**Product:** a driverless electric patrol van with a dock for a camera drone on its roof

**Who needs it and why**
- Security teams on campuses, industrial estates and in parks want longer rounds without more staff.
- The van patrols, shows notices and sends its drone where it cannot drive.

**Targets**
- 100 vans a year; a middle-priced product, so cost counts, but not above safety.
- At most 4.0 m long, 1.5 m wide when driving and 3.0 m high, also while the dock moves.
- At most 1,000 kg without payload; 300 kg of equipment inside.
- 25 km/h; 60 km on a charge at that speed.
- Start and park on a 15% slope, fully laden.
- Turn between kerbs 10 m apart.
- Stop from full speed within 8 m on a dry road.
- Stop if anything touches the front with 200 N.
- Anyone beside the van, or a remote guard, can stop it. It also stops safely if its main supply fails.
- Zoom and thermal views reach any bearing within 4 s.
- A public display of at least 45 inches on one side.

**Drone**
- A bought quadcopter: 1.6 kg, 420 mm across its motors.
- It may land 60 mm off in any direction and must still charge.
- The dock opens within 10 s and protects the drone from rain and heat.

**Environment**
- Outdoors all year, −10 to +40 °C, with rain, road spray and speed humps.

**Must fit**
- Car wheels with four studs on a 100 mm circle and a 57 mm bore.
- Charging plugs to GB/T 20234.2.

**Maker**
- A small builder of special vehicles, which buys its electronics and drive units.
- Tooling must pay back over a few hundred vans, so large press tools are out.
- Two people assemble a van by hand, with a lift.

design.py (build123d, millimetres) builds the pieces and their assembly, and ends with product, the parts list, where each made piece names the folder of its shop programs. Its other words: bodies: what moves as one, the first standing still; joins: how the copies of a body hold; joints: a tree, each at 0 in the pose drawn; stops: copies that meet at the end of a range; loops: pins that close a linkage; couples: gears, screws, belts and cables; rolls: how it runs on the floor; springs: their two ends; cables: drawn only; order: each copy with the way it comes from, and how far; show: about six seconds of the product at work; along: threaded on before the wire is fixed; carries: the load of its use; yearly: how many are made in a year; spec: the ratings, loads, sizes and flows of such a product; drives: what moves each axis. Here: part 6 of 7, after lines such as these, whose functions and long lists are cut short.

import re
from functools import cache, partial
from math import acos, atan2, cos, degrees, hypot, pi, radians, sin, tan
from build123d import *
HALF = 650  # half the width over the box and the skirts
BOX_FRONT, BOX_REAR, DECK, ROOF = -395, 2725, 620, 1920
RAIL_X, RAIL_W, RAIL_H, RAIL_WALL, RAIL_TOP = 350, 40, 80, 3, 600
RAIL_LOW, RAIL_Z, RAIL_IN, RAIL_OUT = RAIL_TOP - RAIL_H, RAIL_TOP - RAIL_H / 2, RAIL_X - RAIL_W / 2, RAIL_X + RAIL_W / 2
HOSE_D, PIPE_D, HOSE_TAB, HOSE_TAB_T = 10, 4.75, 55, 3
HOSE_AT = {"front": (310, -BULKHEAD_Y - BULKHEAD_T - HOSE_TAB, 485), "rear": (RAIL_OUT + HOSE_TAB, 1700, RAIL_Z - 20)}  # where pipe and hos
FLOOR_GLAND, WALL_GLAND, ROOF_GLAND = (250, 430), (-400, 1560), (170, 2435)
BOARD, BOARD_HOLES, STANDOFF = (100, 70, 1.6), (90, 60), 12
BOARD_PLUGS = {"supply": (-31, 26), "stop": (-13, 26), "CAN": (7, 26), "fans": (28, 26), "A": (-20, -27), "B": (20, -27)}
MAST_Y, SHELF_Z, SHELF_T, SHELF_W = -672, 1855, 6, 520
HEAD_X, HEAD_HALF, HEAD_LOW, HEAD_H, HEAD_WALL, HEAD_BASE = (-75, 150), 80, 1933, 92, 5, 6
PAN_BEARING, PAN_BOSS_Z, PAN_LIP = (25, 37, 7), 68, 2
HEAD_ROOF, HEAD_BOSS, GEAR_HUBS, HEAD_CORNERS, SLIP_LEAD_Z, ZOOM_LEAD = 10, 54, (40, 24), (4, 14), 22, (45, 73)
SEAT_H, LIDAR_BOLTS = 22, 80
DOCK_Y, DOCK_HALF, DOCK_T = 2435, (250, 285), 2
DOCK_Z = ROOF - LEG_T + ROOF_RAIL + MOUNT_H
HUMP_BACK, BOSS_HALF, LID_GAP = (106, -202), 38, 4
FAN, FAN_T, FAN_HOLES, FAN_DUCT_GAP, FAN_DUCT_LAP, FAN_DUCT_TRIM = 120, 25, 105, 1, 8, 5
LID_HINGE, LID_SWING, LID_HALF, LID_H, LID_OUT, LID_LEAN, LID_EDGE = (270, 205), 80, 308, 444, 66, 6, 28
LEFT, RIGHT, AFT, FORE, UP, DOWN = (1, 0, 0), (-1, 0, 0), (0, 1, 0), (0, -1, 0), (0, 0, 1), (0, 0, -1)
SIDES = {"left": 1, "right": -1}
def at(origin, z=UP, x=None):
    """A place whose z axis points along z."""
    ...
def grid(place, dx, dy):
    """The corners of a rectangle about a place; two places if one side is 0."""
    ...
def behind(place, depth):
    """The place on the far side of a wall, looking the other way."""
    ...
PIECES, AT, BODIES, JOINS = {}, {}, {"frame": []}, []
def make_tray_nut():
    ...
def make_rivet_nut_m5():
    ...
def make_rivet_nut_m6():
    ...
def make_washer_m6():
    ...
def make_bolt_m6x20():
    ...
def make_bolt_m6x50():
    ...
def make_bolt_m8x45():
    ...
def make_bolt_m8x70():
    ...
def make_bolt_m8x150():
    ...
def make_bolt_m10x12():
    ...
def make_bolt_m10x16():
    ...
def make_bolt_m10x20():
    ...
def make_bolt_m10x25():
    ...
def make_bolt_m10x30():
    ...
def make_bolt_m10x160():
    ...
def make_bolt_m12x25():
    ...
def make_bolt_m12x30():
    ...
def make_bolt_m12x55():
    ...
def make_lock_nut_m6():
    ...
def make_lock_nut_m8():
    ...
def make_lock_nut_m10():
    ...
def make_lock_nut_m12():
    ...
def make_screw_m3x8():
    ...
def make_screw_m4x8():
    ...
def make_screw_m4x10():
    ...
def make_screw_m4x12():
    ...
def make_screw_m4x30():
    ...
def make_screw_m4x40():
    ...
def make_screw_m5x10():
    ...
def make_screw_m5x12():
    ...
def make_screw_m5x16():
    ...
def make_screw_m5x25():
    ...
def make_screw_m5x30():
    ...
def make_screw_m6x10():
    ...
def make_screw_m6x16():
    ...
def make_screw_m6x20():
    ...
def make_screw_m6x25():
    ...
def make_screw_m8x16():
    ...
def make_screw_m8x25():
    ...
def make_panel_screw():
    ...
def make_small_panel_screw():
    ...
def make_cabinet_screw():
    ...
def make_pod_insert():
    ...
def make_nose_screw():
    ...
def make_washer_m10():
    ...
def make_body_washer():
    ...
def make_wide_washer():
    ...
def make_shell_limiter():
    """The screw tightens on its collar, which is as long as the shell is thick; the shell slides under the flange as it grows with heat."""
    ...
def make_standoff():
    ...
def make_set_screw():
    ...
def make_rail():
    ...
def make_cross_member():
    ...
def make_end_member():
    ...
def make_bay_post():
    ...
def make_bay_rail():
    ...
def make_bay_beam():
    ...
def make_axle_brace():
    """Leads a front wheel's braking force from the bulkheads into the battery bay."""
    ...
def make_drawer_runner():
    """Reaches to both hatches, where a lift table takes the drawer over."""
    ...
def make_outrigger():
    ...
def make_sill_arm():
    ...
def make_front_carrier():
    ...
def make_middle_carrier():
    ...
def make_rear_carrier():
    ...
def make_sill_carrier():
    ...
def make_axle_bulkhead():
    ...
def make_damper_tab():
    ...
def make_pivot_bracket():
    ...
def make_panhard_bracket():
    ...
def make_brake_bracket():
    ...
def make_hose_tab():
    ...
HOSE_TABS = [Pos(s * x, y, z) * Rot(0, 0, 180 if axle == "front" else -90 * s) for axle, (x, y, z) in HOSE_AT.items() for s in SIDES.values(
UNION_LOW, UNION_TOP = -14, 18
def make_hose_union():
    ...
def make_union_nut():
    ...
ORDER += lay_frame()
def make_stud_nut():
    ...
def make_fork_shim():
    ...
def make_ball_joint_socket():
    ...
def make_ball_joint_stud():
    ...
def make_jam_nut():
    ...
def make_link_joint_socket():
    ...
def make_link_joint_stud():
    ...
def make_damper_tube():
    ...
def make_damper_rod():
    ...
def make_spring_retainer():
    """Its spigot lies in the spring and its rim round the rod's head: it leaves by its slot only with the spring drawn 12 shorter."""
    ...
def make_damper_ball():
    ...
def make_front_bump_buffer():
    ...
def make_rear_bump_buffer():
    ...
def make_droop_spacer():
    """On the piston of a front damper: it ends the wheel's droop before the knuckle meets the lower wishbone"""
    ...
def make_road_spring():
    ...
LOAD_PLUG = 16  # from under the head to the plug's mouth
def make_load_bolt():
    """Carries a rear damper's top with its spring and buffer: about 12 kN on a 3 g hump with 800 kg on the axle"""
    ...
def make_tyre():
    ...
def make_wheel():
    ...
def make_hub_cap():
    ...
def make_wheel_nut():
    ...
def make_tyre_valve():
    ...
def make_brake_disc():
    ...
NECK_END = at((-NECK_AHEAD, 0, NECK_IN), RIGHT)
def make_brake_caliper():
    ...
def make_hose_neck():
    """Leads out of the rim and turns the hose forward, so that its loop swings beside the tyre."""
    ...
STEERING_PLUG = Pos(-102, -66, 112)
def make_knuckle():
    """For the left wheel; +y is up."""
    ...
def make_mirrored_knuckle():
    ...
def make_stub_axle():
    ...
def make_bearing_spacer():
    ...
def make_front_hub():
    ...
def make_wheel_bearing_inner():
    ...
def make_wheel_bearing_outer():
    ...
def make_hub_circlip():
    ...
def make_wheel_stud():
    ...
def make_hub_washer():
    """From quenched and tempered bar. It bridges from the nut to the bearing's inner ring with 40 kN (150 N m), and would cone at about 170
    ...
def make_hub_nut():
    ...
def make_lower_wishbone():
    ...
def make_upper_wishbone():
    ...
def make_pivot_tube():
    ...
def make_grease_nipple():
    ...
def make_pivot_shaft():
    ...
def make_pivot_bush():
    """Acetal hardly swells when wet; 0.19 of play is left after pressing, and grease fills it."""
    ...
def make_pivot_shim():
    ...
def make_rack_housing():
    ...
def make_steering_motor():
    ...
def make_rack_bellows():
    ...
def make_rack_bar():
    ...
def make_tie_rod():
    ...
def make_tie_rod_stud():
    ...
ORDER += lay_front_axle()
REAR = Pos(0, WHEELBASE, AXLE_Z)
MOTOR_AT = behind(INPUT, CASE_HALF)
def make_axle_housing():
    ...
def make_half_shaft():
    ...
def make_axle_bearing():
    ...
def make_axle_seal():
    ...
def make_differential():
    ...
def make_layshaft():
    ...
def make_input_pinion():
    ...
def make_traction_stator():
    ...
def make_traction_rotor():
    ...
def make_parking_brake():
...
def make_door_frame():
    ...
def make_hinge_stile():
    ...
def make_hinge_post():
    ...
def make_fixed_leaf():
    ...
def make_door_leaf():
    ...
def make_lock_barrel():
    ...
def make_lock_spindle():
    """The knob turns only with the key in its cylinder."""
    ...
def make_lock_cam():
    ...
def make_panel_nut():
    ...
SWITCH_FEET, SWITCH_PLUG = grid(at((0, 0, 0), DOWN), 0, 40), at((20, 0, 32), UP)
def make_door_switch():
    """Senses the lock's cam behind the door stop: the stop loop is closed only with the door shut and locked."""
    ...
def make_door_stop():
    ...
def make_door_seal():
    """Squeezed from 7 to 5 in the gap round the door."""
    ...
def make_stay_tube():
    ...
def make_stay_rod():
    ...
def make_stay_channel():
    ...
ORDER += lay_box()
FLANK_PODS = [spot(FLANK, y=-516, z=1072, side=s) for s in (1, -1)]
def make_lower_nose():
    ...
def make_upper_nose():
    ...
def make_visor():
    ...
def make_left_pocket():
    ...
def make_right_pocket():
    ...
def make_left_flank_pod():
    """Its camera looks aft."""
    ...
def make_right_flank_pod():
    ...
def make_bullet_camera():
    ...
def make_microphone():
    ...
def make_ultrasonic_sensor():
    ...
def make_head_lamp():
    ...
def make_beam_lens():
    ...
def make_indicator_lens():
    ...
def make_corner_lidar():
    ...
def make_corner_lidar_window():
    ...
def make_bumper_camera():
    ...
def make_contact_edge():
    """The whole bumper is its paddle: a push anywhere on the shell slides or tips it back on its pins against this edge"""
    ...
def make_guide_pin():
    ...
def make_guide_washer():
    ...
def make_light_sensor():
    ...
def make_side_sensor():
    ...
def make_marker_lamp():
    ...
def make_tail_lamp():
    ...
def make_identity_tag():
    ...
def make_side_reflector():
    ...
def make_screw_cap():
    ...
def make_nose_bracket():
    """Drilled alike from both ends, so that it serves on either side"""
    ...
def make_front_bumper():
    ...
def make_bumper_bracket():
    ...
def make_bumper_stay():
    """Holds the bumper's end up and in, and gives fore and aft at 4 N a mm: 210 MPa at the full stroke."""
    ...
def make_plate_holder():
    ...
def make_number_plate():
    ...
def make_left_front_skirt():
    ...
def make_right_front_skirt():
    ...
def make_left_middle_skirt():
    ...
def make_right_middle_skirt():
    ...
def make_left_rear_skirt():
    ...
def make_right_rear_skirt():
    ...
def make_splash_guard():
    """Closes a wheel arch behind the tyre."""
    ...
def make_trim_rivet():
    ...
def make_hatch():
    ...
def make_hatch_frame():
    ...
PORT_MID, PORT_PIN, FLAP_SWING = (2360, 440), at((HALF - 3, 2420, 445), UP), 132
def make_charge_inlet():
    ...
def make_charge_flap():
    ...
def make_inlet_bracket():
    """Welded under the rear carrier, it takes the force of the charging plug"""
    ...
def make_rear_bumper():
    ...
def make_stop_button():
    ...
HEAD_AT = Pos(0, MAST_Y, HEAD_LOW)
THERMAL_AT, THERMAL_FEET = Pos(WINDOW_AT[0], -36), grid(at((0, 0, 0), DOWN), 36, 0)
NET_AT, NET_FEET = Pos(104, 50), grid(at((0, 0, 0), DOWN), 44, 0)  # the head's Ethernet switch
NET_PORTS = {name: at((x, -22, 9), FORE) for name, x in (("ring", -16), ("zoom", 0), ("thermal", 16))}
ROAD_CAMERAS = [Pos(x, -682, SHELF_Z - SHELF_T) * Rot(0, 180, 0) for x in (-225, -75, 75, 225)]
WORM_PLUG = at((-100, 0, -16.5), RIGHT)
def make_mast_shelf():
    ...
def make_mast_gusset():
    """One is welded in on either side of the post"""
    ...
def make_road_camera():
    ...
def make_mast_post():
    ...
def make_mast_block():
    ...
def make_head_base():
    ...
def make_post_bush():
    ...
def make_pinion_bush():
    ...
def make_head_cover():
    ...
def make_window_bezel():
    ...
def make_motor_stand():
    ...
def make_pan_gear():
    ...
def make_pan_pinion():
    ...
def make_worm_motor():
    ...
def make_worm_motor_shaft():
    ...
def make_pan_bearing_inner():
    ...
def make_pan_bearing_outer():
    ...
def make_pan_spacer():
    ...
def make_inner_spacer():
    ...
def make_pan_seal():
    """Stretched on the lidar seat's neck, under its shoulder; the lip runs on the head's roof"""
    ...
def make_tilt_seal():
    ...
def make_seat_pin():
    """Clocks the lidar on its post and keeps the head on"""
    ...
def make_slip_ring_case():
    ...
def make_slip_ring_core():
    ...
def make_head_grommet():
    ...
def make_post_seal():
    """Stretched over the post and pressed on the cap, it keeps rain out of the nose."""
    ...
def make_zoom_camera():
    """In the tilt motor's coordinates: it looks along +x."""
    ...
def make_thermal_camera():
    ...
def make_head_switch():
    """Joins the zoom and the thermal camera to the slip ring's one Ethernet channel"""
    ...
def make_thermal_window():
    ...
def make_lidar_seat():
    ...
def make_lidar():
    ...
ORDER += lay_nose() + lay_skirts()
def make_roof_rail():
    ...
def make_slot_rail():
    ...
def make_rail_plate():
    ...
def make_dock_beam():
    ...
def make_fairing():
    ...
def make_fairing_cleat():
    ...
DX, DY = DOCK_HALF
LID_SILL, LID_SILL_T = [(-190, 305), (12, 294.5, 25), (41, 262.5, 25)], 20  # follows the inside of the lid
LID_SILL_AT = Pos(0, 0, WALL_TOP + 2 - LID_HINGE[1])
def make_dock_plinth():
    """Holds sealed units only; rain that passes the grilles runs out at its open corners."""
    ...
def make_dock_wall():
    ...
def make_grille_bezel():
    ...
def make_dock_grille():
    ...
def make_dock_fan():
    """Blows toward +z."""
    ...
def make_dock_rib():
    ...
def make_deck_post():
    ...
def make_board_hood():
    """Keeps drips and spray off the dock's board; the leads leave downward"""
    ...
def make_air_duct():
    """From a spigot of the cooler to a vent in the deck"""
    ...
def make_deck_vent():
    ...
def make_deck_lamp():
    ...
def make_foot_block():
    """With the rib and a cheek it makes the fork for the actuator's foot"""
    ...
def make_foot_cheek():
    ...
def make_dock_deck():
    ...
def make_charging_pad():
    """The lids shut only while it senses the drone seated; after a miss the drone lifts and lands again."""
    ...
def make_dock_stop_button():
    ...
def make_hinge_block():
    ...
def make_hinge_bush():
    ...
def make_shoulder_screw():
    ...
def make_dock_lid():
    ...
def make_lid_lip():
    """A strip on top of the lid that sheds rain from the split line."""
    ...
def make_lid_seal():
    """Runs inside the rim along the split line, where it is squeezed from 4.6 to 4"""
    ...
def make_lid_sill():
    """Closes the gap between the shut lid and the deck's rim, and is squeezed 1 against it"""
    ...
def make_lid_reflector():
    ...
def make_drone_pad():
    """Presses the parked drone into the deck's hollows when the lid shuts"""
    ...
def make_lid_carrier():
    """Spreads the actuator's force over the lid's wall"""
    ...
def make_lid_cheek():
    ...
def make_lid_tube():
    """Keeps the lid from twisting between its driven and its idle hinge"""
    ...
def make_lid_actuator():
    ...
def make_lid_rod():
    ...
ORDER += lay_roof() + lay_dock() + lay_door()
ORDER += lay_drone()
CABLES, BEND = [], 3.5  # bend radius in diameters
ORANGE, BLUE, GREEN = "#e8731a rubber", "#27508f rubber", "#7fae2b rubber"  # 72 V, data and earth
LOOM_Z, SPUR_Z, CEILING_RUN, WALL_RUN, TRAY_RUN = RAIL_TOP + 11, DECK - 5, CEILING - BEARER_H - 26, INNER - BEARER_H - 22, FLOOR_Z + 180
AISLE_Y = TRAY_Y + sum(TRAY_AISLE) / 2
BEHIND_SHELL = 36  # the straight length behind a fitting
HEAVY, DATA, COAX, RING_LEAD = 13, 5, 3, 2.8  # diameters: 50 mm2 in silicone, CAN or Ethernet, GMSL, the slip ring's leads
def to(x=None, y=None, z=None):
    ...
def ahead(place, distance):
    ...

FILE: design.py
def cable(d, start, end, *way, finish="black rubber", on="frame", onto=None, bight=None):
    """From one socket to another round the corners of its way; onto is the body that carries the far socket.
    With a bight it has no clip after its last corner, and swings across the van through that point."""
    last, corners = ahead(end, 4 * d), [start.position, ahead(start, 4 * d)]
    point = corners[-1]
    for move in way:
        point = Vector(*[old if new is None else new for old, new in zip(point, move)])
        if min((point - corners[-1]).length, (point - last).length) > 1:
            corners.append(point)
    if not bight:
        corners += [last, end.position]
    through = [(on, start.position, Plane(start).z_dir)]
    for a, b, c in zip(corners, corners[1:], corners[2:]):
        before, after = (b - a).normalized(), (c - b).normalized()
        reach = BEND * d * tan(radians(before.get_angle(after)) / 2)
        if reach > 0.5:
            through += [(on, b - before * reach, before), (on, b + after * reach, after)]
    if bight:
        through += [(on, corners[-1], (corners[-1] - corners[-2]).normalized()), (onto, bight, RIGHT)]
    elif onto:  # the last stretch hangs free
        through = through[:max(1, len(through) - 2)]
    through.append((onto or on, end.position, -Plane(end).z_dir))
    CABLES.append({"d": d, "finish": finish, "through": [[body, list(p), list(along)] for body, p, along in through]})


def plug(name, port, copy=0):
    return AT[name][copy] * sockets(name)[port]


def lanes(pitch):
    """Places side by side in a bundle, from its middle outward."""
    return iter(sorted(((pitch * i, pitch * j) for j in range(-2, 3) for i in range(-2, 3)), key=lambda lane: hypot(*lane)))


REAR_PORTS, NOSE_PORTS, FRONT_PORTS = (iter([box * port for port in sockets("Junction box").values()]) for box in AT["Junction box"])
FLOOR_LANES, WALL_LANES, CEILING_LANES = {"left": lanes(13.5), "right": lanes(9)}, lanes(7), lanes(9)


def header(copy, which, along=0):
    return AT["Node board"][copy] * Pos(*BOARD_PLUGS[which], BOARD[2]) * Pos(along, 0)


def backs(name, depth=0):
    return [behind(place, depth) for place in AT[name]]


def gland(name, u=0, v=0):
    """The corners inside and outside a grommet of the cabinet."""
    place = CABINET_AT * CABINET_GLANDS[name] * Pos(u, v)
    return ahead(place, -14), ahead(place, 56)


def into_cabinet(name, u=0, v=0):
    inside, outside = gland(name, u, v)
    return to(outside.X, 2100), to(y=outside.Y), outside, inside


def spur(d, start, end, z, *way, finish="black rubber"):
    """Across at one height, along, and then up or down to a fitting."""
    x, y, _ = near = ahead(end, BEHIND_SHELL)
    cable(d, start, end, *way, to(z=z), to(x=x), to(y=y), near, finish=finish)


def under_floor(d, start, end, *way, side="right", finish="black rubber"):
    """From the computer tray down through a bushing in the floor."""
    u, v = next(FLOOR_LANES[side])
    cable(d, start, end, to(z=TRAY_RUN + v), to(SIDES[side] * FLOOR_GLAND[0] + u, FLOOR_GLAND[1] + v), to(z=LOOM_Z), *way, finish=finish)


def into_nose(d, start, end, *way, finish=BLUE):
    """From the computer tray up the front wall and through its bushing."""
    (u, v), (x, z) = next(WALL_LANES), WALL_GLAND
    cable(d, start, end, to(y=AISLE_Y + u + v), to(z=TRAY_RUN + 70 + v), to(x=x + u), to(y=BOX_FRONT + 55 + u + v), to(z=z + v), to(y=-480 + u + v), *way, finish=finish)


def under_roof(d, start, end, near, *way, finish="black rubber"):
    """From the computer tray up the right wall and along the ceiling to a corner near a fitting."""
    u, v = next(CEILING_LANES)
    cable(d, start, end, to(y=AISLE_Y + u + v), to(z=TRAY_RUN + 30 + v), to(x=u - WALL_RUN), to(z=CEILING_RUN + v), to(near.X, near.Y), near, *way, finish=finish)


INLET_PLUGS = {name: at((HALF - 64, *PORT_MID), RIGHT) * Pos(u, v) for name, u, v in (("in", 0, 0), ("earth", 16, 0), ("pilot", -16, 0), ("proximity", 0, -16))}


def wire_charging():
    for d, port, y in ((9, "in", 2310), (4, "pilot", 2290)):
        cable(d, INLET_PLUGS[port], end := plug("Charger", port), to(450, y), to(x=280), to(z=end.position.Z), to(x=end.position.X), finish=ORANGE if d > 4 else BLUE)
    cable(4, INLET_PLUGS["proximity"], end := next(REAR_PORTS), to(x=420), to(z=SPUR_Z), to(y=2560), to(x=end.position.X), to(y=ahead(end, 16).Y))
    pack = AT["Battery pack"][0] * BATTERY_SOCKETS[3]
    cable(DATA, plug("Charger", "CAN"), pack, to(z=LOOM_Z), to(y=2180), to(pack.position.X, 1800), to(y=1570), ahead(pack, 107), finish=BLUE)


def wire_power():
    plus, minus, *_ = (AT["Battery pack"][0] * p for p in BATTERY_SOCKETS)
    for start, name, end in ((plug("Main breaker", "in"), "plus", plus), (plug("Branch fuse", "minus"), "minus", minus)):
        cable(HEAVY, start, end, *gland(name), to(z=LOOM_Z), to(y=2100), to(end.position.X, 1800), to(y=1570), ahead(end, 107), finish=ORANGE)
    cable(HEAVY, plug("Main breaker", "out"), end := plug("Main contactor", "in"), to(x=end.position.X), finish=ORANGE)
    cable(HEAVY, plug("Main contactor", "out"), end := plug("Traction inverter", "plus"), to(y=2390), ahead(end, 76), finish=ORANGE)
    for start, port in ((plug("Traction inverter", "minus"), "traction_minus"), (plug("Main breaker", "branch"), "plus")):
        cable(HEAVY, start, end := plug("Branch fuse", port), to(end.position.X, z=end.position.Z), finish=ORANGE)
    cable(14, plug("Branch fuse", "converter"), end := plug("Converter", "in"), to(end.position.X, ahead(end, 56).Y), finish=ORANGE)
    cable(14, plug("Branch fuse", "charger"), end := plug("Charger", "out"), *gland("branches", -10), to(end.position.X, z=end.position.Z), finish=ORANGE)
    for port, u in (("plus", 11), ("minus", -11)):
        under_floor(HEAVY, plug("Fuse box", port), plug("Converter", port), *into_cabinet("24 V", u, -8), side="left")
    under_floor(11, plug("Mains inverter", "in"), plug("Branch fuse", "mains"), *into_cabinet("branches", 10), side="left", finish=ORANGE)


def wire_drives():
    motor, axle, free = REAR * MOTOR_AT, {"onto": "rear axle"}, to(y=2324)
    for k, phase in enumerate("WVU", -1):
        end = motor * at((35, -106, 165 - 14 * k), LEFT)
        cable(HEAVY, plug("Traction inverter", phase), end, gland("phases", 13.5 * k)[0], free, bight=(-90 + 8 * k, 2225 - 15 * k, 370), finish=ORANGE, **axle)
    cable(DATA, plug("Traction inverter", "resolver"), motor * at((35, -106, 194), LEFT), gland("motor", 0, -8)[0], free, bight=(-150, 2260, 355), finish=BLUE, **axle)
    cable(5, plug("Brake relay", "brake"), motor * at((82, 0, 262), LEFT), to(x=-92), to(y=2290), to(z=510), bight=(-190, 2290, 315), **axle)
    under_floor(5, plug("Fuse box", "parking"), end := plug("Brake relay", "supply"), to(y=end.position.Y), to(x=ahead(end, 20).X))
    cable(4, next(REAR_PORTS), end := plug("Brake relay", "stop"), to(y=end.position.Y))
    steering, brake = grid(AT["Steering motor"][0] * STEERING_PLUG, 18, 0), [AT["Brake actuator"][0] * p for p in BRAKE_PLUGS]
    for d, port, (supply, bus) in ((9, "steering", steering), (7, "brake", brake)):
        under_floor(d, plug("Fuse box", port), supply, to(ahead(supply, 4 * d).X, supply.position.Y))
        under_floor(DATA, plug("Driving computer", port), bus, to(ahead(bus, 4 * DATA).X, bus.position.Y), finish=BLUE)
    bus, pack = plug("Traction inverter", "CAN"), AT["Battery pack"][0] * BATTERY_SOCKETS[2]
    under_floor(DATA, plug("Driving computer", "traction"), bus, *into_cabinet("signals", 10), to(y=2380), to(bus.position.X, ahead(bus, 20).Y), finish=BLUE)
    cable(DATA, plug("Traction inverter", "CAN_out"), end := header(0, "CAN", 2.5), to(z=476), to(end.position.X, end.position.Y), finish=BLUE)
    cable(DATA, header(0, "CAN", -2.5), pack, to(z=467), *gland("signals", 0, -10), to(z=LOOM_Z), to(y=1570), ahead(pack, 107), finish=BLUE)
    for port, which, u in (("cabinet", "supply", -13), ("stop", "stop", -6)):
        under_floor(5, plug("Fuse box", port), end := header(0, which), *into_cabinet("signals", u), to(end.position.X, end.position.Y))
    cable(4, header(0, "A"), end := plug("Traction inverter", "enable"), to(z=458), to(end.position.X, ahead(end, 16).Y))
    cable(4, header(0, "B"), end := plug("Main contactor", "coil"), to(z=452), to(215, ahead(end, 16).Y))
    cable(4, header(0, "fans"), AT["Cabinet fan"][0] * at((0, -54, -50), DOWN))
    for k, contact in enumerate(grid(plug("Main breaker", "signal"), 0, 6)):  # the auxiliary contact and the trip alarm
        cable(4, contact, end := next(REAR_PORTS), to(200 - 5 * k, z=440), *gland("branches", 2 - 5 * k, -13), to(z=SPUR_Z), to(end.position.X, ahead(end, 16).Y))


# Each hose is 400 long and hangs free from its tab to the caliper's neck. At full lock and droop its ends are 326 apart (rear: 317);
# through all steering and wheel travel it bends no tighter than R40, and stays 20 off the tyre and 35 off springs and frame.
HOSE_BIGHTS = {"front": [((313, -235, 350), (0.3, -0.5, -0.8)), ((403, -250, 270), (0.8, 0.6, -0.2))], "rear": [((423, 1640, 410), (0, -0.5, -0.8)), ((440, 1640, 290), (0.2, 0.8, -0.6))]}


def pipe_brakes():
    outlets = [AT["Master cylinder"][0] * p for p in BRAKE_OUTLETS[::3]] + [valve * Pos(0, 0, VALVE_L) for valve in AT["Pressure reducer"]]
    for k, (outlet, tab) in enumerate(zip(outlets, HOSE_TABS)):
        axle, (side, s) = list(HOSE_AT)[k // 2], list(SIDES.items())[k % 2]
        x, y, _ = tab.position
        cable(PIPE_D, outlet, tab * Pos(0, 0, UNION_TOP), to(y=330 - 10 * k), to(z=RAIL_TOP + 8), to(x=s * HOSE_AT["front"][0]), to(y=y), to(x=x), finish="zinc steel")
        neck = AT["Hose neck"][k] * NECK_END
        follows, carrier = (f"{side} lower wishbone", f"{side} knuckle") if axle == "front" else ("rear axle", "rear axle")  # the bight has no clip
        bight = [[follows, [s * p[0], *p[1:]], [s * along[0], *along[1:]]] for p, along in HOSE_BIGHTS[axle]]
        through = [["frame", list(ahead(tab, UNION_LOW)), list(DOWN)], *bight, [carrier, list(neck.position), list(AFT)]]
        CABLES.append({"d": HOSE_D, "finish": "black rubber", "through": through})


def wire_earth():
    """From the charge inlet to the frame; from there to the charger, the cabinet's roof and body, and the computer tray with the mains inverter and the display's case."""
    body, roof, frame, tray = (lug * at((24, 0, 3.5), LEFT) for lug in AT["Earth lug"])
    cable(4, INLET_PLUGS["earth"], frame, to(x=frame.position.X), to(z=RAIL_Z), finish=GREEN)
    for k, start in enumerate((plug("Charger", "earth"), roof)):
        cable(4, start, frame, to(z=SPUR_Z), to(x=310), to(y=2432 + 6 * k), to(x=frame.position.X), to(z=RAIL_Z), finish=GREEN)
    cable(4, body, frame, to(x=400), to(z=RAIL_Z), finish=GREEN)
    under_floor(4, tray, frame, to(x=300), to(y=2420), to(x=frame.position.X), to(z=RAIL_Z), side="left", finish=GREEN)
    cable(4, tray, end := plug("Mains inverter", "earth"), to(end.position.X, z=end.position.Z), finish=GREEN)
    spur(4, tray, AT["Display case"][0] * DISPLAY_SOCKET, TRAY_RUN + 30, finish=GREEN)


def wire_bumpers():
    sonars = backs("Ultrasonic sensor", 18)
    for port, end in (("front", next(FRONT_PORTS)), ("rear", next(REAR_PORTS))):
        under_floor(8, plug("Fuse box", port), end, to(end.position.X, ahead(end, 32).Y))
    for d, end in ((4, backs("Contact edge")[0]), (5, plug("Loudspeaker", "in"))):
        cable(d, next(FRONT_PORTS), end, to(y=-660 - 8 * d), to(x=-285), to(z=end.position.Z), to(y=-550), to(x=end.position.X))
    cable(4, next(FRONT_PORTS), plug("Radar", "in"), finish=BLUE)
    under_floor(4, plug("Video computer", "speaker"), end := plug("Loudspeaker", "line"), to(end.position.X, -500), to(z=end.position.Z), finish=BLUE)
    for end in backs("Side sensor") + backs("Marker lamp"):
        spur(3.5, next(FRONT_PORTS), end, SPUR_Z, to(z=SPUR_Z), to(y=-570))
    for end in backs("Head lamp") + sonars[:2]:
        cable(4, next(FRONT_PORTS), end, to(z=576), to(y=-600), to(x=ahead(end, 60).X), ahead(end, BEHIND_SHELL))
    under_floor(COAX, plug("Driving computer", "camera8"), end := backs("Bumper camera")[0], to(0, -700), to(z=end.position.Z), finish=BLUE)
    for k, lamp in enumerate(backs("Tail lamp"), 9):
        spur(4, next(REAR_PORTS), lamp * Pos(2.5, 0), SPUR_Z)
        near = ahead(end := lamp * Pos(-2.5, 0), BEHIND_SHELL)
        under_floor(COAX, plug("Driving computer", f"camera{k}"), end, to(y=2560), to(x=near.X), to(y=near.Y), near, finish=BLUE)
    for end in sonars[2:] + backs("Stop button", 40)[2:] + [bolt * Pos(0, 0, LOAD_PLUG) for bolt in AT["Load bolt"]]:
        spur(4, next(REAR_PORTS), end, SPUR_Z)


def wire_box():
    def across_aisle(d, start, end, finish="black rubber"):
        cable(d, start, end, to(y=AISLE_Y), to(end.position.X, z=end.position.Z), finish=finish)

    for d, port, name in ((14, "battery", "Backup battery"), (7, "computer", "Driving computer"), (5, "router", "Router"), (5, "inertial", "Inertial unit"), (5, "video", "Video computer")):
        across_aisle(d, plug("Fuse box", port), plug(name, "supply"))
    cable(5, plug("Fuse box", "switch"), plug("Ethernet switch", "supply"))
    for port, name in (("router", "Router"), ("computer", "Driving computer"), ("video", "Video computer")):
        across_aisle(DATA, plug("Ethernet switch", port), plug(name, "network"), BLUE)
    across_aisle(DATA, plug("Driving computer", "inertial"), plug("Inertial unit", "data"), BLUE)
    across_aisle(DATA, plug("Driving computer", "body"), plug("Fuse box", "CAN"), BLUE)
    across_aisle(4, plug("Router", "stop"), plug("Fuse box", "radio_stop"))
    for d, start, u in ((8, plug("Mains inverter", "out"), 15), (6, plug("Video computer", "display"), -15)):
        spur(d, start, AT["Display case"][0] * DISPLAY_SOCKET * Pos(u, 0), TRAY_RUN + 30 + u)
    for k, fan in enumerate(AT["Filter fan"], -1):
        end = fan * at((74, 0, 3), LEFT)
        cable(4, plug("Fuse box", "fan") * Pos(4.5 * k, 0), end, to(z=end.position.Z), to(x=ahead(end, 16).X), to(y=end.position.Y))
    under_roof(4, plug("Fuse box", "door"), end := AT["Door switch"][0] * SWITCH_PLUG, ahead(end, 20) - Vector(20, 0, 0))
    supply, network = plug("Dock fuse block", "supply"), plug("Dock charger", "network")
    under_roof(12, plug("Fuse box", "dock"), supply, Vector(*ROOF_GLAND, supply.position.Z))
    way = to(y=ROOF_GLAND[1] + 14), to(z=DOCK_Z + 36), to(y=2590), ahead(network, 66)
    under_roof(DATA, plug("Ethernet switch", "dock"), network, Vector(*DOCK_LEAD, DOCK_Z - 40), *way, finish=BLUE)
    under_roof(5, plug("Fuse box", "dock_stop"), end := backs("Dock stop button", 40)[1] * Pos(4, 0), Vector(*DOCK_STOP_LEAD, DOCK_Z - 40),
               to(y=ROOF_GLAND[1] - 14), to(z=end.position.Z), to(y=end.position.Y))
    for k, end in enumerate(backs("Flasher base") + [at((*BAR_LEAD, BAR_Z + BAR_TIERS[0] - 16), DOWN)]):
        under_roof(5, plug("Fuse box", f"lamp{k}"), end, ahead(end, 65))
    for name, port, ends in (("Inertial unit", "antenna", backs("Antenna")), ("Router", "radio", backs("Radio antenna"))):
        for k, end in enumerate(ends):
            under_roof(5, plug(name, f"{port}{k}"), end, ahead(end, BEHIND_SHELL), finish=BLUE)


def wire_nose():
    def fitting_way(end):
        near = ahead(end, BEHIND_SHELL)
        return to(near.X, near.Y), near

    def in_head(*corners):
        return [(HEAD_AT * Pos(c)).position for c in corners]

    def ring_lead(angle, z):
        return HEAD_AT * Rot(0, 0, angle) * at((27, 0, z), LEFT)

    into_nose(8, plug("Fuse box", "mast"), end := next(NOSE_PORTS), *fitting_way(end), finish="black rubber")
    for k, end in enumerate([place * at((0, 24, 13), AFT) for place in ROAD_CAMERAS] + backs("Bullet camera", 24)[:2]):
        into_nose(COAX, plug("Driving computer", f"camera{k}"), end, *fitting_way(end))
    for k, (end, pod) in enumerate(zip(backs("Bullet camera", 24)[2:], FLANK_PODS), 6):
        inside = ahead(pod, -20)
        into_nose(COAX, plug("Driving computer", f"camera{k}"), end, to(inside.X, inside.Y), inside)
    for k, end in enumerate(backs("Corner lidar"), 1):
        into_nose(4, plug("Driving computer", f"lidar{k}"), end, *fitting_way(end))
    into_nose(4, plug("Driving computer", "lidar0"), end := HEAD_AT * at((-4, 0, HEAD_H + SEAT_H), DOWN), to(end.position.X, MAST_Y))
    into_nose(4, plug("Video computer", "microphone"), end := backs("Microphone", 18)[0], to(z=end.position.Z), *fitting_way(end))
    for end in backs("Light sensor") + [header(1, which) for which in ("supply", "stop", "CAN", "A", "B")]:
        spur(4, next(NOSE_PORTS), end, 1610)
    data, power = grid(HEAD_AT * at((20, 0, PAN_BOSS_Z - 37), DOWN), 0, 5)  # under the slip ring's collar
    into_nose(RING_LEAD, plug("Ethernet switch", "head"), data, to(0, data.position.Y), to(z=ahead(data, 4 * RING_LEAD).Z))
    cable(RING_LEAD, next(NOSE_PORTS), power, to(z=1630), to(0, power.position.Y), to(z=ahead(power, 4 * RING_LEAD).Z))
    for end in backs("Stop button", 40)[:2]:  # on the nose's flanks
        spur(4, next(NOSE_PORTS), end, 1630)

    head = {"on": "camera head"}
    cable(3, ring_lead(0, 64), AT["Worm motor"][1] * WORM_PLUG, *in_head((112, 20, 64)), **head)
    cable(2.5, ring_lead(150, 64), AT["Worm motor"][0] * WORM_PLUG, *in_head((-30, 72, 42.5)), **head)
    ports = {name: HEAD_AT * NET_AT * port for name, port in NET_PORTS.items()}
    cable(3, ring_lead(0, 50), ports["ring"], *in_head((60, 0, 50), (60, 0, 9), (NET_AT.position.X - 16, 0, 9)), finish=BLUE, **head)
    cable(3, ports["thermal"], HEAD_AT * THERMAL_AT * at((0, 30, 50), AFT), finish=BLUE, **head)
    way = in_head((NET_AT.position.X, 16, ZOOM_LEAD[1]), (60, *ZOOM_LEAD), (-125, *ZOOM_LEAD), (-125, 20, 100))
    cable(3, ports["zoom"], AT["Zoom camera"][0] * at((-37.3, 35.3, 55), (-1, 1, 0)), *way, onto="zoom camera", **head)


def wire_lid_edges(k, lid, high):
    """From the dock's stop loop out through the wall, along the hinge line, where the lead only twists, and up to the lid's two contact strips."""
    def on_lid(*corners):
        return [(place * Pos(c)).position for c in corners]

    place, wall, sill_z = AT["Dock lid"][k], AT["Lid grommet"][k], LID_SILL_AT.position.Z
    fixed, moving = (place * at((0, y, 0), AFT) for y in (0, -80))
    cable(3, header(2, "stop", 8 * k - 4), fixed, to(z=high + 20), to(y=DOCK_Y + 45), to(x=ahead(wall, -70).X), ahead(wall, -40), ahead(wall, LID_HINGE[0] - DX))
    cable(3, behind(moving, 0), place * at((-15, -110, sill_z), DOWN), *on_lid((0, -110, 0), (20, -110, 40), (20, -110, sill_z - 40)), on=lid)
    CABLES[-2]["through"].extend(CABLES.pop()["through"])
    rim = LID_GAP + 5 - LID_HINGE[0]
    way = on_lid((-15, 16 - LID_HALF, sill_z + 32), (rim + 50, 6 - LID_HALF, sill_z + 32))
    cable(3, place * at((-15, -260, sill_z + LID_SILL_T), UP), place * at((rim + 5, 4 - LID_HALF, 275), LEFT), *way, on=lid)


def wire_dock():
    high = DOCK_Z + 158
    cable(5, header(2, "CAN"), end := plug("Dock charger", "CAN"), to(z=high), ahead(end, 30))
    cable(5, header(2, "supply"), end := plug("Dock fuse block", "board"), to(z=high), to(y=DOCK_Y - 55), to(x=end.position.X), to(z=end.position.Z))
    for port, name, y in (("cooler", "Dock cooler", 135), ("charger", "Dock charger", 170)):
        cable(6, plug("Dock fuse block", port), end := plug(name, "supply"), to(y=DOCK_Y + y), to(x=end.position.X))
    spur(6, plug("Dock charger", "pad"), backs("Charging pad")[0], high)
    spur(4, plug("Dock charger", "lamp"), backs("Deck lamp", 18)[0], DOCK_Z + 380, to(z=high - 8), to(x=-150), to(y=DOCK_Y - 215))
    for k, (side, which) in enumerate(zip(SIDES, "AB")):
        end = AT["Lid actuator"][k] * at((-16, 36, 30), RIGHT)
        x, y, _ = near = ahead(end, 70)
        cable(5, header(2, which), end, to(z=high + 10), to(x=x + 45 * k), to(y=y), to(x=x), near, onto=f"{side} lid actuator")
        fan = at(ahead(AT["Dock fan"][k], -FAN_T / 2), RIGHT) * Pos(0, 0, FAN / 2)
        cable(3, header(2, "fans", 5 * k - 2.5), fan, to(z=high), to(x=-125), to(y=fan.position.Y), to(z=fan.position.Z))
        wire_lid_edges(k, f"{side} lid", high)
    rear, front = backs("Dock stop button", 40)
    cable(5, header(2, "stop"), end := rear * Pos(4, 0), to(z=high + 120), to(ahead(end, 20).X, end.position.Y))
    cable(5, rear * Pos(-4, 0), front * Pos(-4, 0), to(-150, DOCK_Y + 50), to(x=150))


wire_power()
wire_charging()
wire_drives()
pipe_brakes()
wire_earth()
wire_bumpers()
wire_box()
wire_nose()
wire_dock()

if __name__ == "__main__":
    assembly = Compound(children=[
        *[place * make_cross_member() for place in AT["Cross member"]],  # Cross member
        *[place * make_end_member() for place in AT["End member"]],  # End member
        *[place * make_axle_bulkhead() for place in AT["Axle bulkhead"]],  # Axle bulkhead
        *[place * make_bay_beam() for place in AT["Bay beam"]],  # Bay beam
        *[place * make_drawer_runner() for place in AT["Drawer runner"]],  # Drawer runner
        *[place * make_rail() for place in AT["Rail"]],  # Rail
        *[place * make_bay_post() for place in AT["Bay post"]],  # Bay post
        *[place * make_bay_rail() for place in AT["Bay rail"]],  # Bay rail
        *[place * make_outrigger() for place in AT["Outrigger"]],  # Outrigger
        *[place * make_sill_arm() for place in AT["Sill arm"]],  # Sill arm
        *[place * make_front_carrier() for place in AT["Front carrier"]],  # Front carrier
        *[place * make_middle_carrier() for place in AT["Middle carrier"]],  # Middle carrier
        *[place * make_rear_carrier() for place in AT["Rear carrier"]],  # Rear carrier
        *[place * make_sill_carrier() for place in AT["Sill carrier"]],  # Sill carrier
        *[place * make_damper_tab() for place in AT["Damper tab"]],  # Damper tab
        *[place * make_bumper_stay() for place in AT["Bumper stay"]],  # Bumper stay
        AT["Panhard bracket"][0] * make_panhard_bracket(),  # Panhard bracket-1
        AT["Inlet bracket"][0] * make_inlet_bracket(),  # Inlet bracket-1
        *[place * make_axle_brace() for place in AT["Axle brace"]],  # Axle brace
        AT["Pivot bracket"][0] * make_pivot_bracket(),  # Pivot bracket-1
        AT["Brake bracket"][0] * make_brake_bracket(),  # Brake bracket-1
        AT["Rack housing"][0] * make_rack_housing(),  # Rack housing-1
        AT["Steering motor"][0] * make_steering_motor(),  # Steering motor-1
        AT["Rack bar"][0] * make_rack_bar(),  # Rack bar-1
        *[place * make_rack_bellows() for place in AT["Rack bellows"]],  # Rack bellows
        *[place * make_tie_rod() for place in AT["Tie rod"]],  # Tie rod
        *[place * make_tie_rod_stud() for place in AT["Tie rod stud"]],  # Tie rod stud
        *[place * make_pivot_tube() for place in AT["Pivot tube"]],  # Pivot tube
        *[place * make_upper_wishbone() for place in AT["Upper wishbone"]],  # Upper wishbone
        *[place * make_pivot_bush() for place in AT["Pivot bush"]],  # Pivot bush
        *[place * make_pivot_shaft() for place in AT["Pivot shaft"]],  # Pivot shaft
        *[place * make_pivot_shim() for place in AT["Pivot shim"]],  # Pivot shim
        *[place * make_grease_nipple() for place in AT["Grease nipple"]],  # Grease nipple
        *[place * make_ball_joint_socket() for place in AT["Ball joint socket"]],  # Ball joint socket
        *[place * make_ball_joint_stud() for place in AT["Ball joint stud"]],  # Ball joint stud
        *[place * make_bolt_m10x20() for place in AT["Bolt M10x20"]],  # Bolt M10x20
        *[place * make_bolt_m12x30() for place in AT["Bolt M12x30"]],  # Bolt M12x30
        *[place * make_damper_tube() for place in AT["Damper tube"]],  # Damper tube
        *[place * make_damper_rod() for place in AT["Damper rod"]],  # Damper rod
        *[place * make_damper_ball() for place in AT["Damper ball"]],  # Damper ball
        *[place * make_road_spring() for place in AT["Road spring"]],  # Road spring
        *[place * make_front_bump_buffer() for place in AT["Front bump buffer"]],  # Front bump buffer
        *[place * make_rear_bump_buffer() for place in AT["Rear bump buffer"]],  # Rear bump buffer
        *[place * make_droop_spacer() for place in AT["Droop spacer"]],  # Droop spacer
        *[place * make_spring_retainer() for place in AT["Spring retainer"]],  # Spring retainer
        *[place * make_fork_shim() for place in AT["Fork shim"]],  # Fork shim
        *[place * make_bolt_m12x55() for place in AT["Bolt M12x55"]],  # Bolt M12x55
        *[place * make_load_bolt() for place in AT["Load bolt"]],  # Load bolt
        *[place * make_lock_nut_m12() for place in AT["Lock nut M12"]],  # Lock nut M12
        AT["Knuckle"][0] * make_knuckle(),  # Knuckle-1
        *[place * make_stub_axle() for place in AT["Stub axle"]],  # Stub axle
        *[place * make_stud_nut() for place in AT["Stud nut"]],  # Stud nut
        *[place * make_lower_wishbone() for place in AT["Lower wishbone"]],  # Lower wishbone
        *[place * make_bolt_m10x25() for place in AT["Bolt M10x25"]],  # Bolt M10x25

        *[place * make_bearing_spacer() for place in AT["Bearing spacer"]],  # Bearing spacer
        *[place * make_front_hub() for place in AT["Front hub"]],  # Front hub
        *[place * make_wheel_bearing_outer() for place in AT["Wheel bearing outer"]],  # Wheel bearing outer
        *[place * make_wheel_bearing_inner() for place in AT["Wheel bearing inner"]],  # Wheel bearing inner
        *[place * make_hub_circlip() for place in AT["Hub circlip"]],  # Hub circlip
        *[place * make_wheel_stud() for place in AT["Wheel stud"]],  # Wheel stud
        *[place * make_hub_washer() for place in AT["Hub washer"]],  # Hub washer
        *[place * make_hub_nut() for place in AT["Hub nut"]],  # Hub nut
        *[place * make_hub_cap() for place in AT["Hub cap"]],  # Hub cap
        *[place * make_brake_disc() for place in AT["Brake disc"]],  # Brake disc
        *[place * make_brake_caliper() for place in AT["Brake caliper"]],  # Brake caliper
        *[place * make_bolt_m10x30() for place in AT["Bolt M10x30"]],  # Bolt M10x30
        *[place * make_wheel() for place in AT["Wheel"]],  # Wheel
        *[place * make_tyre_valve() for place in AT["Tyre valve"]],  # Tyre valve
        *[place * make_tyre() for place in AT["Tyre"]],  # Tyre
        *[place * make_wheel_nut() for place in AT["Wheel nut"]],  # Wheel nut
        AT["Mirrored knuckle"][0] * make_mirrored_knuckle(),  # Mirrored knuckle-1
        AT["Axle housing"][0] * make_axle_housing(),  # Axle housing-1
        *[place * make_half_shaft() for place in AT["Half shaft"]],  # Half shaft
        *[place * make_axle_bearing() for place in AT["Axle bearing"]],  # Axle bearing
        *[place * make_axle_seal() for place in AT["Axle seal"]],  # Axle seal
        AT["Differential"][0] * make_differential(),  # Differential-1
        AT["Layshaft"][0] * make_layshaft(),  # Layshaft-1
        AT["Input pinion"][0] * make_input_pinion(),  # Input pinion-1
        AT["Traction stator"][0] * make_traction_stator(),  # Traction stator-1
        AT["Parking brake"][0] * make_parking_brake(),  # Parking brake-1
        AT["Traction rotor"][0] * make_traction_rotor(),  # Traction rotor-1
        AT["A frame nose"][0] * make_a_frame_nose(),  # A frame nose-1
        *[place * make_a_frame_tube() for place in AT["A frame tube"]],  # A frame tube
        *[place * make_a_frame_foot() for place in AT["A frame foot"]],  # A frame foot
        *[place * make_bolt_m12x25() for place in AT["Bolt M12x25"]],  # Bolt M12x25
        AT["Panhard rod"][0] * make_panhard_rod(),  # Panhard rod-1
        *[place * make_link_joint_socket() for place in AT["Link joint socket"]],  # Link joint socket
        *[place * make_link_joint_stud() for place in AT["Link joint stud"]],  # Link joint stud
        *[place * make_brake_tie() for place in AT["Brake tie"]],  # Brake tie
        AT["Brake actuator"][0] * make_brake_actuator(),  # Brake actuator-1
        AT["Brake plunger"][0] * make_brake_plunger(),  # Brake plunger-1
        AT["Master cylinder"][0] * make_master_cylinder(),  # Master cylinder-1
        AT["Master piston"][0] * make_master_piston(),  # Master piston-1
        *[place * make_screw_m6x25() for place in AT["Screw M6x25"]],  # Screw M6x25
        *[place * make_pressure_reducer() for place in AT["Pressure reducer"]],  # Pressure reducer
        AT["Battery drawer"][0] * make_battery_drawer(),  # Battery drawer-1
        AT["Battery pack"][0] * make_battery_pack(),  # Battery pack-1
        *[place * make_screw_m8x25() for place in AT["Screw M8x25"]],  # Screw M8x25
        *[place * make_lock_nut_m8() for place in AT["Lock nut M8"]],  # Lock nut M8
        AT["Cabinet body"][0] * make_cabinet_body(),  # Cabinet body-1
        AT["Traction inverter"][0] * make_traction_inverter(),  # Traction inverter-1
        AT["Main contactor"][0] * make_main_contactor(),  # Main contactor-1
        AT["Main breaker"][0] * make_main_breaker(),  # Main breaker-1
        AT["Converter"][0] * make_converter(),  # Converter-1
        *[place * make_screw_m5x10() for place in AT["Screw M5x10"]],  # Screw M5x10
        AT["Breaker handle"][0] * make_breaker_handle(),  # Breaker handle-1
        AT["Cabinet fan"][0] * make_cabinet_fan(),  # Cabinet fan-1
        AT["Cabinet filter"][0] * make_cabinet_filter(),  # Cabinet filter-1
        *[place * make_cabinet_seal() for place in AT["Cabinet seal"]],  # Cabinet seal
        AT["Gland plate"][0] * make_gland_plate(),  # Gland plate-1
        *[place * make_grommet() for place in AT["Grommet"]],  # Grommet
        AT["Cabinet door"][0] * make_cabinet_door(),  # Cabinet door-1
        *[place * make_small_panel_screw() for place in AT["Small panel screw"]],  # Small panel screw
        AT["Cabinet roof"][0] * make_cabinet_roof(),  # Cabinet roof-1
        *[place * make_standoff() for place in AT["Standoff"]],  # Standoff
        *[place * make_node_board() for place in AT["Node board"]],  # Node board
        *[place * make_screw_m3x8() for place in AT["Screw M3x8"]],  # Screw M3x8
        AT["Charger"][0] * make_charger(),  # Charger-1
        *[place * make_junction_box() for place in AT["Junction box"]],  # Junction box
        AT["Branch fuse"][0] * make_branch_fuse(),  # Branch fuse-1
        *[place * make_rivet_nut_m6() for place in AT["Rivet nut M6"]],  # Rivet nut M6
        *[place * make_earth_stud() for place in AT["Earth stud"]],  # Earth stud
        *[place * make_earth_lug() for place in AT["Earth lug"]],  # Earth lug
        *[place * make_lock_nut_m6() for place in AT["Lock nut M6"]],  # Lock nut M6
        *[place * make_screw_m6x20() for place in AT["Screw M6x20"]],  # Screw M6x20
        AT["Bottom rail"][0] * make_bottom_rail(),  # Bottom rail-1
        AT["Mirrored bottom rail"][0] * make_mirrored_bottom_rail(),  # Mirrored bottom rail-1
        *[place * make_floor_bearer() for place in AT["Floor bearer"]],  # Floor bearer
        AT["Floor"][0] * make_floor(),  # Floor-1
        *[place * make_sill_rivet() for place in AT["Sill rivet"]],  # Sill rivet
        *[place * make_bearer_sleeve() for place in AT["Bearer sleeve"]],  # Bearer sleeve
        *[place * make_cable_bushing() for place in AT["Cable bushing"]],  # Cable bushing
        AT["Floor plug"][0] * make_floor_plug(),  # Floor plug-1
        *[place * make_isolator() for place in AT["Isolator"]],  # Isolator
        *[place * make_washer_m10() for place in AT["Washer M10"]],  # Washer M10
        AT["Computer tray"][0] * make_computer_tray(),  # Computer tray-1
        *[place * make_tray_nut() for place in AT["Tray nut"]],  # Tray nut
        *[place * make_bolt_m10x12() for place in AT["Bolt M10x12"]],  # Bolt M10x12
        AT["Backup battery"][0] * make_backup_battery(),  # Backup battery-1
        AT["Router"][0] * make_router(),  # Router-1
        AT["Inertial unit"][0] * make_inertial_unit(),  # Inertial unit-1
        AT["Ethernet switch"][0] * make_ethernet_switch(),  # Ethernet switch-1
        AT["Video computer"][0] * make_video_computer(),  # Video computer-1
        AT["Driving computer"][0] * make_driving_computer(),  # Driving computer-1
        AT["Fuse box"][0] * make_fuse_box(),  # Fuse box-1
        AT["Mains inverter"][0] * make_mains_inverter(),  # Mains inverter-1
        *[place * make_screw_m5x16() for place in AT["Screw M5x16"]],  # Screw M5x16
        *[place * make_left_skin() for place in AT["Left skin"]],  # Left skin
        AT["Left core"][0] * make_left_core(),  # Left core-1
        *[place * make_wall_post() for place in AT["Wall post"]],  # Wall post
        *[place * make_right_skin() for place in AT["Right skin"]],  # Right skin
        AT["Right core"][0] * make_right_core(),  # Right core-1
        AT["Door stop"][0] * make_door_stop(),  # Door stop-1
        *[place * make_wall_sleeve() for place in AT["Wall sleeve"]],  # Wall sleeve
        *[place * make_front_skin() for place in AT["Front skin"]],  # Front skin
        AT["Front core"][0] * make_front_core(),  # Front core-1
        *[place * make_filter_fan() for place in AT["Filter fan"]],  # Filter fan
        *[place * make_roof_bearer() for place in AT["Roof bearer"]],  # Roof bearer
        *[place * make_roof_skin() for place in AT["Roof skin"]],  # Roof skin
        AT["Roof core"][0] * make_roof_core(),  # Roof core-1
        AT["Mirrored corner post"][0] * make_mirrored_corner_post(),  # Mirrored corner post-1
        *[place * make_corner_post() for place in AT["Corner post"]],  # Corner post
        *[place * make_end_rail() for place in AT["End rail"]],  # End rail
        *[place * make_post_rivet() for place in AT["Post rivet"]],  # Post rivet
        AT["Hinge post"][0] * make_hinge_post(),  # Hinge post-1
        *[place * make_top_rail() for place in AT["Top rail"]],  # Top rail
        *[place * make_corner_cap() for place in AT["Corner cap"]],  # Corner cap
        *[place * make_mirrored_corner_cap() for place in AT["Mirrored corner cap"]],  # Mirrored corner cap
        *[place * make_panel_screw() for place in AT["Panel screw"]],  # Panel screw
        *[place * make_flasher_base() for place in AT["Flasher base"]],  # Flasher base
        *[place * make_red_flasher() for place in AT["Red flasher"]],  # Red flasher
        *[place * make_blue_flasher() for place in AT["Blue flasher"]],  # Blue flasher
        *[place * make_screw_m5x30() for place in AT["Screw M5x30"]],  # Screw M5x30
        *[place * make_lead_bushing() for place in AT["Lead bushing"]],  # Lead bushing
        AT["Roof bushing"][0] * make_roof_bushing(),  # Roof bushing-1
        *[place * make_antenna() for place in AT["Antenna"]],  # Antenna
        *[place * make_radio_antenna() for place in AT["Radio antenna"]],  # Radio antenna
        *[place * make_display_strap() for place in AT["Display strap"]],  # Display strap
        *[place * make_strap_foot() for place in AT["Strap foot"]],  # Strap foot
        AT["Display case"][0] * make_display_case(),  # Display case-1
        AT["Display glass"][0] * make_display_glass(),  # Display glass-1
        AT["Display gasket"][0] * make_display_gasket(),  # Display gasket-1
        *[place * make_screw_m8x16() for place in AT["Screw M8x16"]],  # Screw M8x16
        AT["Light bar base"][0] * make_light_bar_base(),  # Light bar base-1
        AT["Siren"][0] * make_siren(),  # Siren-1
        AT["Red bar lens"][0] * make_red_bar_lens(),  # Red bar lens-1
        AT["Blue bar lens"][0] * make_blue_bar_lens(),  # Blue bar lens-1
        *[place * make_screw_m5x25() for place in AT["Screw M5x25"]],  # Screw M5x25
        *[place * make_roof_sleeve() for place in AT["Roof sleeve"]],  # Roof sleeve
        *[place * make_bolt_m8x70() for place in AT["Bolt M8x70"]],  # Bolt M8x70
        *[place * make_rail_sleeve() for place in AT["Rail sleeve"]],  # Rail sleeve
        *[place * make_body_pad() for place in AT["Body pad"]],  # Body pad
        *[place * make_body_washer() for place in AT["Body washer"]],  # Body washer
        *[place * make_bolt_m10x160() for place in AT["Bolt M10x160"]],  # Bolt M10x160
        *[place * make_lock_nut_m10() for place in AT["Lock nut M10"]],  # Lock nut M10
        AT["Mast shelf"][0] * make_mast_shelf(),  # Mast shelf-1
        *[place * make_mast_gusset() for place in AT["Mast gusset"]],  # Mast gusset
        *[place * make_road_camera() for place in AT["Road camera"]],  # Road camera
        *[place * make_screw_m4x12() for place in AT["Screw M4x12"]],  # Screw M4x12
        *[place * make_bolt_m8x45() for place in AT["Bolt M8x45"]],  # Bolt M8x45
        *[place * make_nose_bracket() for place in AT["Nose bracket"]],  # Nose bracket
        *[place * make_rivet_nut_m5() for place in AT["Rivet nut M5"]],  # Rivet nut M5
        AT["Upper nose"][0] * make_upper_nose(),  # Upper nose-1
        AT["Visor"][0] * make_visor(),  # Visor-1
        AT["Light sensor"][0] * make_light_sensor(),  # Light sensor-1
        *[place * make_corner_lidar() for place in AT["Corner lidar"]],  # Corner lidar
        *[place * make_corner_lidar_window() for place in AT["Corner lidar window"]],  # Corner lidar window
        *[place * make_screw_m4x8() for place in AT["Screw M4x8"]],  # Screw M4x8
        AT["Left pocket"][0] * make_left_pocket(),  # Left pocket-1
        *[place * make_bullet_camera() for place in AT["Bullet camera"]],  # Bullet camera
        AT["Right pocket"][0] * make_right_pocket(),  # Right pocket-1
        *[place * make_nose_screw() for place in AT["Nose screw"]],  # Nose screw
        *[place * make_screw_cap() for place in AT["Screw cap"]],  # Screw cap
        AT["Mast block"][0] * make_mast_block(),  # Mast block-1
        AT["Mast post"][0] * make_mast_post(),  # Mast post-1
        *[place * make_pan_bearing_outer() for place in AT["Pan bearing outer"]],  # Pan bearing outer
        *[place * make_pan_bearing_inner() for place in AT["Pan bearing inner"]],  # Pan bearing inner
        AT["Pan spacer"][0] * make_pan_spacer(),  # Pan spacer-1
        AT["Inner spacer"][0] * make_inner_spacer(),  # Inner spacer-1
        *[place * make_worm_motor() for place in AT["Worm motor"]],  # Worm motor
        *[place * make_worm_motor_shaft() for place in AT["Worm motor shaft"]],  # Worm motor shaft
        AT["Tilt seal"][0] * make_tilt_seal(),  # Tilt seal-1
        AT["Zoom camera"][0] * make_zoom_camera(),  # Zoom camera-1
        *[place * make_set_screw() for place in AT["Set screw"]],  # Set screw
        AT["Head grommet"][0] * make_head_grommet(),  # Head grommet-1
        AT["Thermal window"][0] * make_thermal_window(),  # Thermal window-1
        AT["Window bezel"][0] * make_window_bezel(),  # Window bezel-1
        AT["Head cover"][0] * make_head_cover(),  # Head cover-1
        AT["Head base"][0] * make_head_base(),  # Head base-1
        AT["Post bush"][0] * make_post_bush(),  # Post bush-1
        AT["Pinion bush"][0] * make_pinion_bush(),  # Pinion bush-1
        AT["Pan gear"][0] * make_pan_gear(),  # Pan gear-1
        AT["Pan pinion"][0] * make_pan_pinion(),  # Pan pinion-1
        AT["Motor stand"][0] * make_motor_stand(),  # Motor stand-1
        *[place * make_screw_m4x40() for place in AT["Screw M4x40"]],  # Screw M4x40
        AT["Slip ring case"][0] * make_slip_ring_case(),  # Slip ring case-1
        AT["Slip ring core"][0] * make_slip_ring_core(),  # Slip ring core-1
        AT["Post seal"][0] * make_post_seal(),  # Post seal-1
        AT["Thermal camera"][0] * make_thermal_camera(),  # Thermal camera-1
        AT["Lidar seat"][0] * make_lidar_seat(),  # Lidar seat-1
        AT["Pan seal"][0] * make_pan_seal(),  # Pan seal-1
        AT["Lidar"][0] * make_lidar(),  # Lidar-1
        *[place * make_screw_m5x12() for place in AT["Screw M5x12"]],  # Screw M5x12
        AT["Seat pin"][0] * make_seat_pin(),  # Seat pin-1
        AT["Lower nose"][0] * make_lower_nose(),  # Lower nose-1
        AT["Microphone"][0] * make_microphone(),  # Microphone-1
        AT["Left flank pod"][0] * make_left_flank_pod(),  # Left flank pod-1
        *[place * make_pod_insert() for place in AT["Pod insert"]],  # Pod insert
        *[place * make_screw_m4x10() for place in AT["Screw M4x10"]],  # Screw M4x10
        *[place * make_identity_tag() for place in AT["Identity tag"]],  # Identity tag
        AT["Right flank pod"][0] * make_right_flank_pod(),  # Right flank pod-1
        *[place * make_splash_guard() for place in AT["Splash guard"]],  # Splash guard
        AT["Bumper bracket"][0] * make_bumper_bracket(),  # Bumper bracket-1
        AT["Contact edge"][0] * make_contact_edge(),  # Contact edge-1
        AT["Radar"][0] * make_radar(),  # Radar-1
        AT["Loudspeaker"][0] * make_loudspeaker(),  # Loudspeaker-1
        *[place * make_guide_pin() for place in AT["Guide pin"]],  # Guide pin
        *[place * make_guide_washer() for place in AT["Guide washer"]],  # Guide washer
        *[place * make_bolt_m6x20() for place in AT["Bolt M6x20"]],  # Bolt M6x20
        AT["Front bumper"][0] * make_front_bumper(),  # Front bumper-1
        *[place * make_head_lamp() for place in AT["Head lamp"]],  # Head lamp
        *[place * make_indicator_lens() for place in AT["Indicator lens"]],  # Indicator lens
        AT["Beam lens"][0] * make_beam_lens(),  # Beam lens-1
        AT["Bumper camera"][0] * make_bumper_camera(),  # Bumper camera-1
        *[place * make_ultrasonic_sensor() for place in AT["Ultrasonic sensor"]],  # Ultrasonic sensor
        AT["Plate holder"][0] * make_plate_holder(),  # Plate holder-1
        AT["Number plate"][0] * make_number_plate(),  # Number plate-1
        AT["Rear bumper"][0] * make_rear_bumper(),  # Rear bumper-1
        *[place * make_tail_lamp() for place in AT["Tail lamp"]],  # Tail lamp
        *[place * make_stop_button() for place in AT["Stop button"]],  # Stop button
        *[place * make_panel_nut() for place in AT["Panel nut"]],  # Panel nut
        AT["Left front skirt"][0] * make_left_front_skirt(),  # Left front skirt-1
        *[place * make_side_sensor() for place in AT["Side sensor"]],  # Side sensor
        *[place * make_marker_lamp() for place in AT["Marker lamp"]],  # Marker lamp
        *[place * make_trim_rivet() for place in AT["Trim rivet"]],  # Trim rivet
        AT["Left middle skirt"][0] * make_left_middle_skirt(),  # Left middle skirt-1
        *[place * make_hatch_frame() for place in AT["Hatch frame"]],  # Hatch frame
        AT["Left rear skirt"][0] * make_left_rear_skirt(),  # Left rear skirt-1
        *[place * make_side_reflector() for place in AT["Side reflector"]],  # Side reflector
        AT["Charge inlet"][0] * make_charge_inlet(),  # Charge inlet-1
        AT["Charge flap"][0] * make_charge_flap(),  # Charge flap-1
        *[place * make_hatch() for place in AT["Hatch"]],  # Hatch
        AT["Right front skirt"][0] * make_right_front_skirt(),  # Right front skirt-1
        AT["Right middle skirt"][0] * make_right_middle_skirt(),  # Right middle skirt-1
        AT["Right rear skirt"][0] * make_right_rear_skirt(),  # Right rear skirt-1
        *[place * make_roof_rail() for place in AT["Roof rail"]],  # Roof rail
        *[place * make_dock_beam() for place in AT["Dock beam"]],  # Dock beam
        *[place * make_bolt_m10x16() for place in AT["Bolt M10x16"]],  # Bolt M10x16
        *[place * make_rack_sleeve() for place in AT["Rack sleeve"]],  # Rack sleeve
        *[place * make_slot_rail() for place in AT["Slot rail"]],  # Slot rail
        *[place * make_bolt_m8x150() for place in AT["Bolt M8x150"]],  # Bolt M8x150
        *[place * make_rail_plate() for place in AT["Rail plate"]],  # Rail plate
        *[place * make_fairing_cleat() for place in AT["Fairing cleat"]],  # Fairing cleat
        AT["Fairing"][0] * make_fairing(),  # Fairing-1
        AT["Dock plinth"][0] * make_dock_plinth(),  # Dock plinth-1
        AT["Dock cooler"][0] * make_dock_cooler(),  # Dock cooler-1
        AT["Dock charger"][0] * make_dock_charger(),  # Dock charger-1
        *[place * make_dock_wall() for place in AT["Dock wall"]],  # Dock wall
        *[place * make_dock_grille() for place in AT["Dock grille"]],  # Dock grille
        *[place * make_grille_bezel() for place in AT["Grille bezel"]],  # Grille bezel
        *[place * make_dock_fan() for place in AT["Dock fan"]],  # Dock fan
        *[place * make_screw_m4x30() for place in AT["Screw M4x30"]],  # Screw M4x30
        *[place * make_dock_rib() for place in AT["Dock rib"]],  # Dock rib
        *[place * make_deck_post() for place in AT["Deck post"]],  # Deck post
        *[place * make_hinge_block() for place in AT["Hinge block"]],  # Hinge block
        *[place * make_hinge_bush() for place in AT["Hinge bush"]],  # Hinge bush
        *[place * make_screw_m6x16() for place in AT["Screw M6x16"]],  # Screw M6x16
        *[place * make_dock_stop_button() for place in AT["Dock stop button"]],  # Dock stop button
        *[place * make_dock_lid() for place in AT["Dock lid"]],  # Dock lid
        *[place * make_lid_carrier() for place in AT["Lid carrier"]],  # Lid carrier
        *[place * make_lid_cheek() for place in AT["Lid cheek"]],  # Lid cheek
        *[place * make_lid_tube() for place in AT["Lid tube"]],  # Lid tube
        *[place * make_lid_lip() for place in AT["Lid lip"]],  # Lid lip
        *[place * make_drone_pad() for place in AT["Drone pad"]],  # Drone pad
        *[place * make_lid_seal() for place in AT["Lid seal"]],  # Lid seal
        *[place * make_lid_sill() for place in AT["Lid sill"]],  # Lid sill
        *[place * make_lid_reflector() for place in AT["Lid reflector"]],  # Lid reflector
        *[place * make_shoulder_screw() for place in AT["Shoulder screw"]],  # Shoulder screw
        *[place * make_lid_actuator() for place in AT["Lid actuator"]],  # Lid actuator
        *[place * make_lid_rod() for place in AT["Lid rod"]],  # Lid rod
        *[place * make_foot_block() for place in AT["Foot block"]],  # Foot block
        *[place * make_foot_cheek() for place in AT["Foot cheek"]],  # Foot cheek
        *[place * make_bolt_m6x50() for place in AT["Bolt M6x50"]],  # Bolt M6x50
        AT["Board hood"][0] * make_board_hood(),  # Board hood-1
        *[place * make_air_duct() for place in AT["Air duct"]],  # Air duct
        AT["Dock deck"][0] * make_dock_deck(),  # Dock deck-1
        AT["Charging pad"][0] * make_charging_pad(),  # Charging pad-1
        *[place * make_deck_vent() for place in AT["Deck vent"]],  # Deck vent
        AT["Deck lamp"][0] * make_deck_lamp(),  # Deck lamp-1
        *[place * make_door_skin() for place in AT["Door skin"]],  # Door skin
        AT["Door core"][0] * make_door_core(),  # Door core-1
        *[place * make_door_frame() for place in AT["Door frame"]],  # Door frame
        *[place * make_door_seal() for place in AT["Door seal"]],  # Door seal
        AT["Hinge stile"][0] * make_hinge_stile(),  # Hinge stile-1
        AT["Lock barrel"][0] * make_lock_barrel(),  # Lock barrel-1
        AT["Lock spindle"][0] * make_lock_spindle(),  # Lock spindle-1
        AT["Lock cam"][0] * make_lock_cam(),  # Lock cam-1
        AT["Washer M6"][0] * make_washer_m6(),  # Washer M6-1
        AT["Screw M6x10"][0] * make_screw_m6x10(),  # Screw M6x10-1
        *[place * make_outlet_filter() for place in AT["Outlet filter"]],  # Outlet filter
        *[place * make_fixed_leaf() for place in AT["Fixed leaf"]],  # Fixed leaf
        *[place * make_door_leaf() for place in AT["Door leaf"]],  # Door leaf
        AT["Stay tube"][0] * make_stay_tube(),  # Stay tube-1
        AT["Stay rod"][0] * make_stay_rod(),  # Stay rod-1
        *[place * make_stay_channel() for place in AT["Stay channel"]],  # Stay channel
        *[place * make_hose_tab() for place in AT["Hose tab"]],  # Hose tab
        *[place * make_hose_union() for place in AT["Hose union"]],  # Hose union
        *[place * make_union_nut() for place in AT["Union nut"]],  # Union nut
        *[place * make_hose_neck() for place in AT["Hose neck"]],  # Hose neck
        *[place * make_jam_nut() for place in AT["Jam nut"]],  # Jam nut
        *[place * make_flange_gasket() for place in AT["Flange gasket"]],  # Flange gasket
        *[place * make_cabinet_screw() for place in AT["Cabinet screw"]],  # Cabinet screw
        AT["Brake relay"][0] * make_brake_relay(),  # Brake relay-1
        AT["Door switch"][0] * make_door_switch(),  # Door switch-1
        *[place * make_bar_pad() for place in AT["Bar pad"]],  # Bar pad
        *[place * make_bar_seal() for place in AT["Bar seal"]],  # Bar seal
        *[place * make_wide_washer() for place in AT["Wide washer"]],  # Wide washer
        *[place * make_shell_limiter() for place in AT["Shell limiter"]],  # Shell limiter
        AT["Head switch"][0] * make_head_switch(),  # Head switch-1
